Electricians, fitters and maintenance workers carry one hand tool for holding sheet, pulling and bending wire, turning small round parts and cutting wire. They need combination pliers for this: jaws that grip flat and round work, and a side cutter, all worked by one hand. The pliers hold only while the hand squeezes. They are used indoors and out, in rain and with oily hands, and squeezed many times a day, so the handles must be comfortable in a bare hand. They are not for live electrical work.

The tool has to reach into junction boxes and ride in a belt pouch. A hard squeeze is 600 N on the handles, centred about 30 mm from their ends. An ordinary squeeze is 300 N at the same place. We expect to sell 100,000 a year.

| Need | Target or limit |
|---|---|
| Cut hard wire, 2.0 mm, 1,370 MPa | with no more than 600 N |
| Cut soft steel wire, 3 mm, 400 MPa | with no more than 600 N |
| Hard-wire cuts before any crack in the tool | at least 10,000 |
| Ordinary squeeze of 300 N | no permanent set |
| Hold sheet | from 0.5 mm thick |
| Hold round work | from 8 mm up to 21.3 mm pipe |
| Opening at the nose | at least 30 mm |
| Pull along anything fitted to a handle | 500 N without shifting |
| Length, shut | at most 240 mm |
| Head, shut | at most 35 mm wide and 14 mm thick |
| Span over the handles, shut | 50 to 65 mm |
| Mass | at most 400 g |

## Design

## The hard wire sets the forces

The 2 mm wire breaks in tension at 1,370 MPa × 3.14 mm² = 4,300 N, and I expect a wedge cutter to part it at about 4,200 N. From a 600 N squeeze that needs a force ratio of 7. The soft wire needs about 400 MPa × 7.07 mm² = 2,800 N.

With the hand 125 mm from the pivot, wire 15 mm from the pivot sees 600 × 125 / 15 = 5,000 N. Joint friction takes about 300 N of that and leaves 4,700 N. The pivot carries the sum of jaw and hand force, 4,700 + 600 = 5,300 N.

So the cutter belongs next to the joint. The pipe grip comes next and the flats lie at the nose, where a light force is enough.

## Getting the force within 240 mm and 14 mm

| Choice | Alternative | Why it loses |
|---|---|---|
| Single lever, wire cut close to the joint | Compound lever of twice the ratio | 40° at the handles gives 20° at the jaws: 2 × 57.5 × sin 10° = 20 mm at the nose, and 30 is asked |
| The same | Longer handles, to cut hard wire at mid cutter | 25 mm more raises about 3,200 N there to about 3,900 N, still short of 4,200 N |
| Half-lapped discs | Two flat levers, one on the other | 14 mm leaves 7 mm each; the jaws lie side by side and their edges never meet |
| The same | One lever through a slot in the other | Two different forgings, and the slot has to be closed hot round the other lever |
| Slim steel tang in a moulded grip | Steel handles of full hand size | About 230 mm² × 130 mm × 2 weighs 470 g before the head is added |

Each lever has a disc 6 mm thick and 27 mm across, turning in a 27.8 mm recess of the other. The head is 12 mm thick, with both jaws in one plane. It is 57.5 mm from rivet to nose and 30 mm wide when shut.

## Two edges that must face the same way

The levers cross, so one is fitted turned over. If the halves were identical, one edge would come out on the wrong side. I keep one forging and machine the cutter differently. The upper half has its edge near the disc's face, the lower half near the lap's side. Both edges then lie 2.2 mm below the same outer face.

Each edge is a 90° wedge, made of two 45° bevels with a 0.2 mm land, and the edges butt over about 16.6 mm. The upper wedge thickens over its last millimetre, where its inner bevel runs out at the disc. A hollow behind them, up to 6 mm deep in each jaw, opens to the far face, so the cut end falls away.

## Two grips along one jaw, and a stop

- The flats have 13 teeth at 1 mm pitch. Each stands back 0.15 mm, so the edges always meet first.
- The pipe grip is an arc of 13.5 mm radius, centred 37 mm from the rivet, with six grooves. Any round in the range rests on two crests in each jaw. A 21.3 mm pipe needs about 25° of opening.
- The heel of one jaw meets the other lever's shoulder at 16° + 24° = 40°. The nose is then open by 2 × 57.5 × sin 20° = 39 mm.

## The roots where the levers could crack

The neck leaves the disc across a chord of 2 × 13.5 × sin 26° = 11.8 mm, and the groove round the lap leaves 5.7 mm of thickness there. A 600 N squeeze bends it with 600 × 116 = 69,600 N·mm. Divided by 5.7 × 11.8² / 6 = 132 mm³, that is about 530 MPa before any concentration.

The corners can double this, so the neck and shoulder have R1.5 roots. The recess is flared at the shoulder, so that its own corner ends away from that root. On the lower jaw the hollow would leave a cusp at the recess, and an R3 blend removes it.

Steel at 40 HRC yields at roughly 1,100 MPa. That calls for a quenched and tempered alloy steel, with harder edges.

## A joint that swings but does not shake

The rivet has a 9.95 mm shoulder in a 10 mm bore, which leaves 0.05 mm of play. The shoulder seats on the lower half, so setting the tail cannot clamp the upper one. The 8 mm shank carries 5,300 / 50.3 = 105 MPa in shear. Head and tail are sunk flush.

## Handles: steel inside, soft where the hand presses

The tang tapers along an arc of about 299 mm radius and reaches 145 mm from the rivet, beyond the centre of the squeeze. The grip slides on along the same arc. A hard core locates on the machined neck with 0.05 mm a side. Adhesive fills 0.3 mm a side along the forged tang and takes up its scatter.

Two soft pads lie in recesses of the core. The outer one has four shallow hollows for thumb and fingers. The grip is symmetric about its mid plane, so one mould serves both handles.

## Making 100,000 a year

| Piece | Count | Material | Process | What it asks of the shape |
|---|---|---|---|---|
| Lower and upper half | 1 each | 42CrMo4, 40 HRC | Drop forge flat, quench and temper, then machine joint, teeth and cutter; induction harden edges, flats and the upper pipe grip to 56 HRC | Mid-plane parting, 5° draft on the tang, teeth straight through the thickness |
| Rivet | 1 | 23MnB4 | Cold head, harden and grind where it bears, set | No undercut, soft tail |
| Grip core | 2 | PVC | Injection mould over a bowed core bar | Plain bore, tapered along its arc |
| Soft layer | 2 | TPU | Second shot over the core | Pads that end at steps; channels that link them |

Tempering comes before machining, so the finished joint is not distorted by a quench. The halves are blackened, then the head is polished and oiled. No catalogue parts are needed; adhesive and oil are bought in.

## Order of assembly

1. Lay down the lower half and lower the upper half into its recess.
2. Insert the rivet from above, set its tail, check the swing and oil the joint, keeping the tangs dry.
3. Mould the soft layer onto each core.
4. Charge each grip with adhesive and push it along its arc until it seats on the neck.
5. Check the edges against a light and cut a sample wire.

## Check against the brief

| Target | Verdict |
|---|---|
| 2 mm hard wire, 600 N | To be tested: 4,700 N against about 4,200 N, but only in the rear 3 mm of the edge |
| 3 mm soft wire, 600 N | To be tested: about 3,200 N at mid cutter against 2,800 N; the wire has to lie within 25 mm of the rivet, as the front of the edge falls short |
| 10,000 hard cuts | Missed: a point in each half yields at the full 600 N, and cracks start at such points; to be tested on the strengthened head |
| 300 N, no set | To be tested: about 265 MPa nominal at the neck, and an estimated 590 MPa at the lower jaw's root |
| Sheet from 0.5 mm | Met: the shut flats are 0.3 mm apart |
| Rounds 8 to 21.3 mm | Met; the largest pipe must sit in the front grooves, or it touches the tips of the edges |
| Nose opening 30 mm | Met: 39 mm |
| 500 N pull on a grip | To be tested: 500 N over about 3,000 mm² of bond is 0.17 MPa |
| Length 240 mm | Met: about 215 mm shut |
| Head 35 × 14 mm | Met: 30 × 12 mm |
| Handle span 50 to 65 mm | Met: 57 mm |
| Mass 400 g | Met: 330 g |
| Comfort, rain and oil | To be tested; the polished head needs oiling again in use |
| Not for live work | Open: the grips are no insulation, though electricians may take them for it; the model has no warning yet, and one must be added to the grip before release |

Of these weak spots I accept the middle two; the first must be cured, and the last stays open:

- **No reserve in the hardest cut.** A point at the lower jaw's root then yields, at an estimated 1,180 MPa, and the shoulders' roots are close to it. On the upper half the edge meets the disc in a sharp corner, and a point there yields. A lever that cracks at any of these places can break under the hand. The model below lacks the cure, and must not be released until the roots and the sharp corner are strengthened to stay below yield at 600 N, without shortening the edges at the rear, where alone they cut the hard wire. Still to be worked out are the radii of the roots, how much of the 2 mm left under the 14 mm limit the head must take, and a rounding of the sharp corner that clears the other jaw.
- **No grip on foil.** The gap that lets the cutter finish also keeps the flats from holding anything under 0.3 mm.
- **Softer teeth in the lower pipe grip.** Its teeth stay at 40 HRC and wear sooner.
- **Pads that rely on fusion.** The bond of TPU to PVC needs a peel test on the first mouldings, and the 500 N pull must be tried on the pads as well. If they shift, the core's steps and channels must key them more deeply.

design.py (build123d, millimetres) builds the pieces and their assembly, and ends with product, the parts list, where each made piece names the folder of its shop programs. Its other words: bodies: what moves as one, the first standing still; joins: how the copies of a body hold; joints: a tree, each at 0 in the pose drawn; holds_by: the pair that keeps a setting, or hand, or load; stops: copies that meet at the end of a range; order: each copy with the way it comes from, and how far; show: about six seconds of the product at work; set: formed after fitting; yearly: how many are made in a year; spec: the ratings, loads, sizes and flows of such a product.

FILE: design.py
"""Combination pliers, 200 mm: two forged halves on a flush rivet, with hard grips under a soft layer."""

from functools import cache
from math import cos, prod, radians, sin, sqrt, tan

from build123d import *


# A half lies shut about the rivet's axis: nose to -x, jaw at -y, handle at +y, joint disc at +z.
STEEL, BODY_HRC = "alloy steel 42CrMo4", 40  # the forging is quenched and tempered before it is machined, not after
EDGE_HRC, HARD_DEPTH = 56, 0.8  # cutting edges, flats and the upper pipe grip are induction hardened
THICK = 12
FACE = THICK / 2
DISC_R, RECESS_R = 13.5, 13.9
ROOT_R = (1.5, 1.5, 0.5)  # where the neck, the shoulder and the heel leave the disc, against cracks
RELIEF_W, RELIEF_DEPTH, LAP_R = 3, 0.3, 1  # a groove round the lap face sinks the recess's round corner clear of the other disc
FLARE = 1.2  # the recess opens out at the shoulder, so that its corner ends away from the root that a squeeze pulls hardest
NOSE, NOSE_W, NOSE_CROWN = 57.5, 3.5, 0.5
KNEE, JAW_W = 22, 15  # the flank turns here, and runs straight on to the heel
FACET = [(-NOSE, -3.6), (-KNEE, -12), (-3, -14.3)]  # the arc on which a 45 degree facet leaves each face
HEEL_ANGLE, SHOULDER_ANGLE = 16, 24  # the heel's corner meets the radial shoulder as the opening stop
HEEL_RELIEF = 5  # degrees by which the heel's root stands back from the shoulder's fillet
SHOULDER_R, NECK_ROOT_ANGLE, NECK_ANGLE = 16.2, 14, 13
NECK_END = 36
OPEN = 12

# Gripping teeth
FLAT_GAP = 0.15  # each flat stands back, so that the cutting edges meet first
FLAT_TEETH, FLAT_PITCH, FLAT_DEPTH = 13, 1, 0.4
PIPE_X, PIPE_R, PIPE_DEPTH = -37, 13.5, 2.4
PIPE_GROOVES, PIPE_PITCH, PIPE_TOOTH = 6, 2.5, 1.2

# Side cutter: two 45 degree bevels over a hollow; heights count from the mid plane toward the cutter's face
CUTTER_FRONT, EDGE_Z = -30.5, 3.8
EDGE_LAND, BEVEL_RUN_OUT = 0.2, 0.5  # the edges butt on a ground land
INNER_BEVEL_END, INNER_BEVEL_DEPTH, INNER_BEVEL_W = -15, 1.6, 4  # it runs out in the upper disc's rim, and right through the lower edge's heel
HOLLOW, HOLLOW_W = [(-27, 0), (-22.6, -1), (-16, 2.5)], 10  # it runs square into the recess, and wire pushed fully home lies free
HOLLOW_FLOOR = 2.1
BLEND_AT, BLEND_R = (-12, -2, -0.5), 3  # a ball-ended blend rounds the lower jaw's root, where a cut pulls hardest, and passes clear of the edge's wedge

# Shouldered rivet
HEAD_D = 12
HEAD_H, PIVOT_D, SHANK_D, TAIL_D = 2, 10, 8, 11  # counterbored head and countersunk tail
LEAD_IN = 0.3  # takes the tail into the lower half, and clears the corner under the shoulder
PLAY = 0.05  # round the shoulder and under the head

# Tang, in rows of x, inner y, outer y, half thickness, and fullness inside and outside
TANG = (
    (2, -2, 17, 7.3, 1, 1),
    (18, 3, 17, 6.9, 1, 1),
    (34, 8.4, 18.3, 5.9, 0.9, 0.9),
    (50, 12, 20.9, 5.3, 0.8, 0.75),
    (66, 14.9, 22.8, 5, 0.75, 0.7),
    (82, 16.8, 23.8, 4.8, 0.75, 0.7),
    (98, 17.4, 23.9, 4.7, 0.75, 0.7),
    (114, 17, 23, 4.6, 0.75, 0.7),
    (130, 15.7, 21.3, 4.5, 0.75, 0.7),
    (146, 13.6, 18.8, 4.3, 0.75, 0.7),
    (162, 10.6, 15.5, 4.1, 0.75, 0.7),
)
FORGE_DRAFT = 5
TANG_END = ((145.5, 17), -8, 12, 1.2)  # tip, slant, dome radius and edge radius
BORE_END = ((153, 15), -30, 24, 1.2)  # the grip's bore is deeper, so that the tang never bottoms
TANG_CENTRE, PUSH_ANGLE = (97, -279), 28  # the tang tapers along an arc about this point
NECK_GAP, BOND_GAP = 0.05, 0.3  # a side: the grip seats on the machined neck, and adhesive takes up the forged tang's scatter

# Grip, in rows as for the tang, and last the y of its crown, on which the hard stripe runs
GRIP = (
    (0, 3.3, 19, 8.3, 1, 1, 12),
    (16, 3.7, 19.8, 8.7, 1, 1, 12),
    (32, 5.4, 21.3, 8.9, 0.85, 0.87, 12),
    (48, 7.9, 24.2, 9.1, 0.8, 0.75, 13.5),
    (64, 11.1, 26.6, 9.1, 0.8, 0.7, 16),
    (80, 13.4, 28.1, 9, 0.8, 0.7, 18.3),
    (96, 14.2, 28.5, 8.8, 0.8, 0.7, 19.1),
    (112, 13.5, 27.1, 8.5, 0.8, 0.7, 18.1),
    (128, 12, 25.3, 8.2, 0.8, 0.7, 16.4),
    (144, 10, 24.3, 7.9, 0.75, 0.7, 15.2),
    (163, 7.5, 22, 7.6, 0.75, 0.7, 13.8),
)
MOULD_DRAFT = 1  # on the steps; the rounded skin has draft of its own
MOUTH, MOUTH_R = Plane(origin=(2.2, 19.3, 0), z_dir=(5, 6.4, 0)), 0.8
CAP = ((155, 16), -30, 36, 2)  # tip, slant, dome radius and edge radius
NOTCH_END, NOTCH_Y = 30.5, 8
RECESS_DEPTH = (1.5, 1.9, 1.4)  # under the pads: inside, outside and on the faces
PAD_SINK = (0.5, 0.8, 0.3)  # the inner pad lies this far under the skin
FINGER_HOLLOWS = ((24, 55), (62, 90.5), (93.5, 112), (114.5, 141.5))  # from x to x along the outer pad
FINGER_DEPTH, FINGER_BLEND, FINGER_ROWS = 0.7, 3.5, range(20, 147)
FINGER_LIFT, FINGER_RIM, FINGER_FLATTEN = 0.2, 0.7, 0.15  # their floor leaves the skin at the ridges, and at a rim beside the stripe
CHANNELS, CHANNEL_D, CHANNEL_Z = (84, 102), 1.5, 6.8  # they feed the inner pad and key both pads
CHANNEL_Y = (12, 27)
STEADY, STEADY_W = (126, 20.3), 2  # a pin and a saddle hold the mould's core bar here; the pads fill their windows

# Plan outlines on the grip, as corners of x, y and radius
LIP = [(14, 9, 0), (21.5, 4.1, 6), (30, 3.8, 0), (14, 0, 0)]  # rounds the mouth's inner corner
OUTER_PAD = [(22.5, 27, 0), (38.5, 11.3, 6), (52.3, 12.8, 3), (53.8, 15.8, 0.5), (87, 22.9, 120), (138.8, 18.2, 4), (144, 32, 0), (40, 36, 0)]
INNER_PAD = [(66.5, 5, 0), (132, 5, 0), (132.5, 14.2, 1), (91.5, 19.2, 120), (66, 14.9, 1.5)]


def polar(r, angle, start=(0, 0)):
    return (start[0] + r * cos(radians(angle)), start[1] + r * sin(radians(angle)))


HEEL = polar(JAW_W / cos(radians(HEEL_ANGLE)), 270 - HEEL_ANGLE)
SHOULDER = polar(SHOULDER_R, 90 - SHOULDER_ANGLE)
ROOTS = NECK_ROOT, SHOULDER_ROOT, HEEL_ROOT = [polar(DISC_R, a) for a in (NECK_ROOT_ANGLE, 90 - SHOULDER_ANGLE, 270 - HEEL_ANGLE - HEEL_RELIEF)]
FLARE_AT = polar(RECESS_R + FLARE - HOLLOW_W / 2, 90 - SHOULDER_ANGLE)
LAND_Z = EDGE_Z - EDGE_LAND
INNER_BEVEL_Z = LAND_Z - INNER_BEVEL_DEPTH


def section(draft, x, inner, outer, high, full_in, full_out, crown=None):
    """A rounded section across X, drafted from the mid plane. Fullness 0.55 is an ellipse, 1 is nearly square."""
    crown, edges = crown or (inner + outer) / 2, []
    for side, full in ((inner, full_in), (outer, full_out)):
        lean = full * high * tan(radians(draft)) * (1 if side < crown else -1)
        for z in (high, -high):
            edges.append(Edge.make_bezier((x, side, 0), (x, side + lean, full * z), (x, crown + full * (side + lean - crown), z), (x, crown, z)))
    return Wire(edges)


@cache
def body(rows, inset=(0, 0, 0), draft=0):
    """A loft through the rows, set in on the inside, the outside and the faces."""
    return Solid.make_loft([section(draft, x, a + inset[0], b - inset[1], h - inset[2], *form) for x, a, b, h, *form in rows])


def domed(solid, tip, slant, radius, edge_radius):
    """Ends a loft in a slanted dome with a rounded edge."""
    with BuildPart() as beyond:
        with Locations(Location((*tip, 0), (0, 0, slant))):
            with Locations((radius / 2, 0, 0)):
                Box(2 * radius, 3 * radius, 3 * radius)
            with Locations((-radius, 0, 0)):
                Sphere(radius, rotation=(0, 0, 180), mode=Mode.SUBTRACT)
    with BuildPart() as part:
        add(solid)
        add(beyond.part, mode=Mode.SUBTRACT)
        fillet(part.faces().filter_by(GeomType.SPHERE).edges(), edge_radius)
    return part.part


def neck_line(start, shift=0):
    """A broached flank of the neck, which runs out of the forged tang."""
    return [(x, start[1] + shift + (x - start[0]) * tan(radians(NECK_ANGLE))) for x in (start[0], NECK_END)]


@cache
def forged_tang(gap=0, end=TANG_END):
    return domed(body(TANG, (-gap, -gap, -gap), FORGE_DRAFT), *end)


@cache
def tang(neck_gap=0, gap=0, end=TANG_END):
    """The forged tang, with the faces and flanks of its neck machined."""
    rear, wide = TANG[-1][0], 2 * JAW_W
    with BuildPart() as part:
        add(forged_tang(gap, end))
        with BuildSketch():
            Polygon((0, 0), *neck_line(NECK_ROOT, -neck_gap), (NECK_END, 0), (rear, 0), (rear, wide), (NECK_END, wide), *neck_line(SHOULDER, neck_gap)[::-1], align=None)
        extrude(amount=FACE + neck_gap, both=True, mode=Mode.INTERSECT)
    return part.part


@cache
def head_plan():
    """The jaw with its teeth, the disc, and the start of the neck."""
    flats = [(-NOSE + k * FLAT_PITCH / 2, -FLAT_GAP - k % 2 * FLAT_DEPTH) for k in range(2 * FLAT_TEETH + 1)]
    steps = [(k, (k - PIPE_GROOVES) * PIPE_PITCH / 2) for k in range(1, 2 * PIPE_GROOVES)]
    pipe = [(PIPE_X + u, PIPE_R - PIPE_DEPTH - sqrt(PIPE_R**2 - u**2) - k % 2 * PIPE_TOOTH) for k, u in steps]
    with BuildSketch() as plan:
        Polygon((-NOSE, -NOSE_W), (-KNEE, -JAW_W), HEEL, HEEL_ROOT, (0, 0), (CUTTER_FRONT, 0), *pipe[::-1], *flats[::-1], align=None)
        Polygon((0, 0), NECK_ROOT, polar(2 * ROOT_R[0], NECK_ANGLE, NECK_ROOT), SHOULDER, align=None)
        Circle(DISC_R)
        for root, radius in zip(ROOTS, ROOT_R):
            fillet(plan.vertices().sort_by_distance((*root, 0))[0], radius)
    return plan.sketch


def inside_facets():
    """What the facets along both outer edges of the jaw leave standing."""
    facet = Edge.make_three_point_arc(*FACET)
    with BuildPart() as part:
        with BuildSketch(Plane.YZ.offset(facet.arc_center.X).shift_origin(facet.arc_center)):
            Polygon((0, -THICK), (facet.radius - FACE, -THICK), (facet.radius + FACE, 0), (facet.radius - FACE, THICK), (0, THICK), align=None)
        revolve(axis=Axis(facet.arc_center, (0, 0, 1)))
    return part.part


@cache
def blank_half():
    """What both halves share: everything but the cutter and the rivet hole."""
    with BuildPart() as part:
        extrude(head_plan(), FACE, both=True)
        add(inside_facets(), mode=Mode.INTERSECT)
        # Crowned nose
        with BuildSketch(Plane.XZ):
            with BuildLine():
                crown = ThreePointArc((NOSE_CROWN - NOSE, -FACE), (-NOSE - 0.01, 0), (NOSE_CROWN - NOSE, FACE))
                Polyline(crown @ 1, (-NOSE - 1, FACE), (-NOSE - 1, -FACE), crown @ 0)
            make_face()
        extrude(amount=JAW_W, both=True, mode=Mode.SUBTRACT)
        add(tang())
        # Lap recess for the other half's disc, with its relief groove
        with BuildSketch(Plane.XZ):
            Rectangle(RECESS_R - LAP_R, THICK, align=(Align.MIN, Align.MAX))
            with Locations((RECESS_R, RELIEF_DEPTH)):
                RectangleRounded(RELIEF_W, THICK, LAP_R, align=Align.MAX)
        revolve(axis=Axis.Z, mode=Mode.SUBTRACT)
        # Flare at the shoulder
        with BuildSketch(Plane(origin=FLARE_AT, x_dir=(1, 0, 0), z_dir=(0, -1, 0))) as flare:
            Rectangle(HOLLOW_W / 2, THICK, align=(Align.MIN, Align.MAX))
            fillet(flare.vertices().sort_by_distance((HOLLOW_W / 2, 0, 0))[0], LAP_R)
        revolve(axis=Axis((*FLARE_AT, 0), (0, 0, 1)), mode=Mode.SUBTRACT)
    return part.part


@cache
def cutter_room(bevel_end):
    """What is cut away round an edge that lies toward +z."""
    with BuildPart() as room:
        # Hollow
        with BuildSketch(Plane.XY.offset(HOLLOW_FLOOR)):
            SlotArc(Edge.make_three_point_arc(*HOLLOW), HOLLOW_W)
        extrude(amount=-THICK)
        fillet(room.edges().group_by(Axis.Z)[-1], LAP_R)
        # Inner bevel and its run-out
        for y, width in ((EDGE_LAND / 4, EDGE_LAND / 2), (INNER_BEVEL_W / 2, INNER_BEVEL_W), (FACE, INNER_BEVEL_W)):
            with BuildSketch(Plane.XZ.offset(INNER_BEVEL_DEPTH - y)):
                SlotCenterPoint(((CUTTER_FRONT + bevel_end) / 2, INNER_BEVEL_Z), (bevel_end, INNER_BEVEL_Z), width)
        loft(ruled=True)
        # Outer bevel
        with BuildSketch(Plane.YZ.offset(-DISC_R)):
            Polygon((0, EDGE_Z), (0, FACE), (EDGE_Z - FACE, FACE), align=None)
        extrude(amount=CUTTER_FRONT + DISC_R - BEVEL_RUN_OUT)
    return room.part


def make_upper_half():
    with BuildPart() as part:
        add(blank_half())
        add(cutter_room(INNER_BEVEL_END), mode=Mode.SUBTRACT)
        with Locations((0, 0, FACE)):
            CounterBoreHole(PIVOT_D / 2, HEAD_D / 2, HEAD_H + PLAY)
    return part.part


def make_lower_half():
    """It is fitted turned over, so its edge lies toward the lap's side."""
    with BuildPart() as part:
        add(blank_half())
        add(cutter_room(-RECESS_R).mirror(Plane.XY), mode=Mode.SUBTRACT)
        # Blend where the hollow meets the recess's corner
        with BuildSketch(Plane(origin=BLEND_AT)):
            SlotCenterPoint((0, DISC_R), (0, 0), 2 * BLEND_R)
            split(bisect_by=Plane.YZ)
        revolve(axis=Axis(BLEND_AT, (0, 1, 0)), mode=Mode.SUBTRACT)
        with Locations((0, 0, FACE)):
            CounterSinkHole(SHANK_D / 2, TAIL_D / 2, counter_sink_angle=90)
        with Locations(Plane.YX):
            CounterSinkHole(SHANK_D / 2, SHANK_D / 2 + LEAD_IN, LEAD_IN, counter_sink_angle=90)
    return part.part


def make_rivet():
    """As set: the shoulder seats on the lower half, so that the upper half stays free under the head."""
    head, pivot, shank, tail = HEAD_D / 2 - PLAY, (PIVOT_D - PLAY) / 2, SHANK_D / 2, TAIL_D / 2
    with BuildPart() as part:
        with BuildSketch(Plane.XZ):
            Polygon((0, -FACE), (tail, -FACE), (shank, tail - shank - FACE), (shank, 0), (pivot, 0), (pivot, FACE - HEAD_H), (head, FACE - HEAD_H), (head, FACE), (0, FACE), align=None)
        revolve(axis=Axis.Z)
    return part.part


def zone(corners):
    """A rounded plan outline, carried right through the grip's height; it widens toward both faces, for draft."""
    with BuildPart() as part:
        with BuildSketch() as plan:
            Polygon(*[corner[:2] for corner in corners], align=None)
            for x, y, radius in corners:
                if radius:
                    fillet(plan.vertices().sort_by_distance((x, y, 0))[0], radius)
        extrude(amount=THICK, dir=(0, 0, 1), taper=-MOULD_DRAFT)
        mirror(about=Plane.XY)
    return part.part


@cache
def sleeve():
    """The grip's skin, with its slanted mouth and domed end."""
    with BuildPart() as part:
        add(domed(body(GRIP), *CAP))
        split(bisect_by=MOUTH)
        fillet(part.faces().filter_by(MOUTH).edges(), MOUTH_R)
        add(zone(LIP), mode=Mode.SUBTRACT)
    return part.part


@cache
def bore():
    """The room for the tang and its adhesive, and the notch that lets the handles shut."""
    with BuildPart() as part:
        add(tang(NECK_GAP, BOND_GAP, BORE_END))
        with BuildSketch():
            Rectangle(NOTCH_END, NOTCH_Y, align=Align.MIN)
        extrude(amount=FACE + NECK_GAP, both=True)
    return part.part


@cache
def recesses():
    """The room that the core leaves for the two pads."""
    with BuildPart() as part:
        add([zone(OUTER_PAD), zone(INNER_PAD)])
        add(body(GRIP, RECESS_DEPTH), mode=Mode.SUBTRACT)
    return part.part


def channels(start=CHANNEL_Y[0]):
    """The channels over and under the bore, and the hole of the pin that steadies the core bar from the inside."""
    with BuildPart() as part:
        with BuildSketch(Plane.XZ.offset(-start)):
            with Locations([(x, z) for x in CHANNELS for z in (CHANNEL_Z, -CHANNEL_Z)]):
                Circle(CHANNEL_D / 2)
        extrude(amount=start - CHANNEL_Y[1])
        with BuildSketch(Plane.XZ.offset(-start)):
            with Locations((STEADY[0], 0)):
                Circle(STEADY_W / 2)
        extrude(amount=start - STEADY[1] + STEADY_W)
    return part.part


def saddle():
    """The window of the saddle that steadies the core bar from the outside."""
    (x, y), half = STEADY, STEADY_W / 2
    return zone([(x - half, y, 0), (x + half, y, 0), (x + half, CHANNEL_Y[1], 0), (x - half, CHANNEL_Y[1], 0)])


def finger_row(x):
    """A row of the finger hollows' floor: it follows a cubic through the grip's nearest rows, and dips under the skin in a soft wave."""
    near = sorted(GRIP, key=lambda row: abs(row[0] - x))[:4]
    weights = [prod((x - b[0]) / (a[0] - b[0]) for b in near if b is not a) for a in near]
    _, inner, outer, high, full_in, full_out, crown = [sum(w * v for w, v in zip(weights, column)) for column in zip(*near)]
    way_in = max(0, *(min(x - a, b - x, FINGER_BLEND) for a, b in FINGER_HOLLOWS))
    dip = sin(radians(90 * way_in / FINGER_BLEND)) ** 2
    return (x, inner - FINGER_RIM, outer + FINGER_LIFT - dip * (FINGER_LIFT + FINGER_DEPTH), high + FINGER_RIM, full_in, full_out - dip * FINGER_FLATTEN, crown)


@cache
def hollows():
    """The finger hollows of the outer pad, and the step down to the inner pad."""
    floor = body(tuple(finger_row(x) for x in FINGER_ROWS))
    with BuildPart() as part:
        add(zone(OUTER_PAD) - floor)
        add(zone(INNER_PAD) - body(GRIP, PAD_SINK))
    return part.part


def make_grip_core():
    with BuildPart() as part:
        add(sleeve())
        for room in (recesses(), channels(), saddle(), bore()):
            add(room, mode=Mode.SUBTRACT)
    return part.part


def make_soft_layer():
    """Both pads and the links between them, in one shot of elastomer."""
    with BuildPart() as part:
        add([channels(), saddle()])
        add(bore(), mode=Mode.SUBTRACT)
        add(recesses())
        add(sleeve(), mode=Mode.INTERSECT)
        add(hollows(), mode=Mode.SUBTRACT)
    return part.part


MID = max(row[3] for row in GRIP)
UPPER = Location((0, 0, MID), (0, 0, OPEN / 2))
LOWER = Location((0, 0, MID), (180, 0, OPEN / 2))
SHUT, WIDE = -OPEN, HEEL_ANGLE + SHOULDER_ANGLE - OPEN


def grip_steps(n, place, sense):
    """The soft layer is moulded onto its core; the grip is then charged with adhesive and pushed on along the tang's arc."""
    arc = {"at": list((place * Pos(*TANG_CENTRE)).position), "axis": [0, 0, sense], "angle": PUSH_ANGLE}
    moulded = {"put": [f"Soft layer-{n}"], "in_place": "poured"}
    return [
        {"group": f"grip {n}", "steps": [{"put": [f"Grip core-{n}"]}, moulded]},
        {"put": [f"@grip {n}"], "turn": arc, "from": [1, 0, 0], "travel": 20},
    ]


if __name__ == "__main__":
    core, soft = make_grip_core(), make_soft_layer()
    assembly = Compound(children=[
        LOWER * make_lower_half(),  # Lower half-1
        UPPER * make_upper_half(),  # Upper half-1
        Location((0, 0, MID)) * make_rivet(),  # Rivet-1
        LOWER * core,  # Grip core-1
        UPPER * core,  # Grip core-2
        LOWER * soft,  # Soft layer-1
        UPPER * soft,  # Soft layer-2
    ])

product = {
    "name": "Combination pliers, 200 mm",
    "yearly": 100000,
    "pieces": {
        # The halves are blackened; then the faces, flanks and facets of the head are belt polished and oiled
        "Lower half": {"folder": "lower_half", "material": STEEL, "finish": "steel", "inside": "blackened steel"},
        "Upper half": {"folder": "upper_half", "material": STEEL, "finish": "steel", "inside": "blackened steel"},
        "Rivet": {"folder": "rivet", "material": "bolt steel 23MnB4", "finish": "steel", "set": True},
        "Grip core": {"folder": "grip_core", "material": "PVC", "finish": "#ee1c25 plastic"},
        "Soft layer": {"folder": "soft_layer", "material": "TPU", "finish": "black rubber"},  # polyurethane elastomer fuses to the PVC core
    },
    "bodies": {
        "lower": ["Lower half-1", "Rivet-1", "Grip core-1", "Soft layer-1"],
        "upper": ["Upper half-1", "Grip core-2", "Soft layer-2"],
    },
    "joins": [
        ["Rivet-1", "Lower half-1", "stake"],
        # Gap-filling polyurethane bonds each grip to the whole length of its unoiled tang
        ["Grip core-1", "Lower half-1", "glue"],
        ["Grip core-2", "Upper half-1", "glue"],
        ["Soft layer-1", "Grip core-1", "overmould"],
        ["Soft layer-2", "Grip core-2", "overmould"],
    ],
    "joints": [{"name": "jaws", "type": "hinge", "on": "lower", "moves": "upper", "at": [0, 0, MID], "axis": [0, 0, 1], "range": [SHUT, WIDE], "holds_by": "hand"}],
    "stops": [{"joint": "jaws", "at": at, "between": ["Upper half-1", "Lower half-1"]} for at in (SHUT, WIDE)],
    "order": [
        {"put": ["Lower half-1"]},
        {"put": ["Upper half-1"], "from": [0, 0, 1], "travel": 20},
        {"put": ["Rivet-1"], "from": [0, 0, 1], "travel": 20},
        *grip_steps(1, LOWER, 1),
        *grip_steps(2, UPPER, -1),
    ],
    "show": [
        {"move": {"jaws": WIDE}, "seconds": 1.5},
        {"move": {"jaws": SHUT}, "seconds": 1.5},
        {"move": {"jaws": WIDE / 2}, "seconds": 1},
        {"move": {"jaws": SHUT}, "seconds": 1},
        {"move": {"jaws": 0}, "seconds": 1},
    ],
    "spec": {
        "size": [212, 79, 18],
        "grams": 330,
        "loads": [
            {"joint": "jaws", "newtons": 600},  # at 125 mm, less friction, 4,700 N at the back of the cutter; 2 mm test wire of 1,370 MPa takes 4,200 N
            *[{"on": f"Grip core-{n}", "newtons": 500, "way": [1, 0, 0]} for n in (1, 2)],  # the pull-off test of a grip
        ],
    },
}
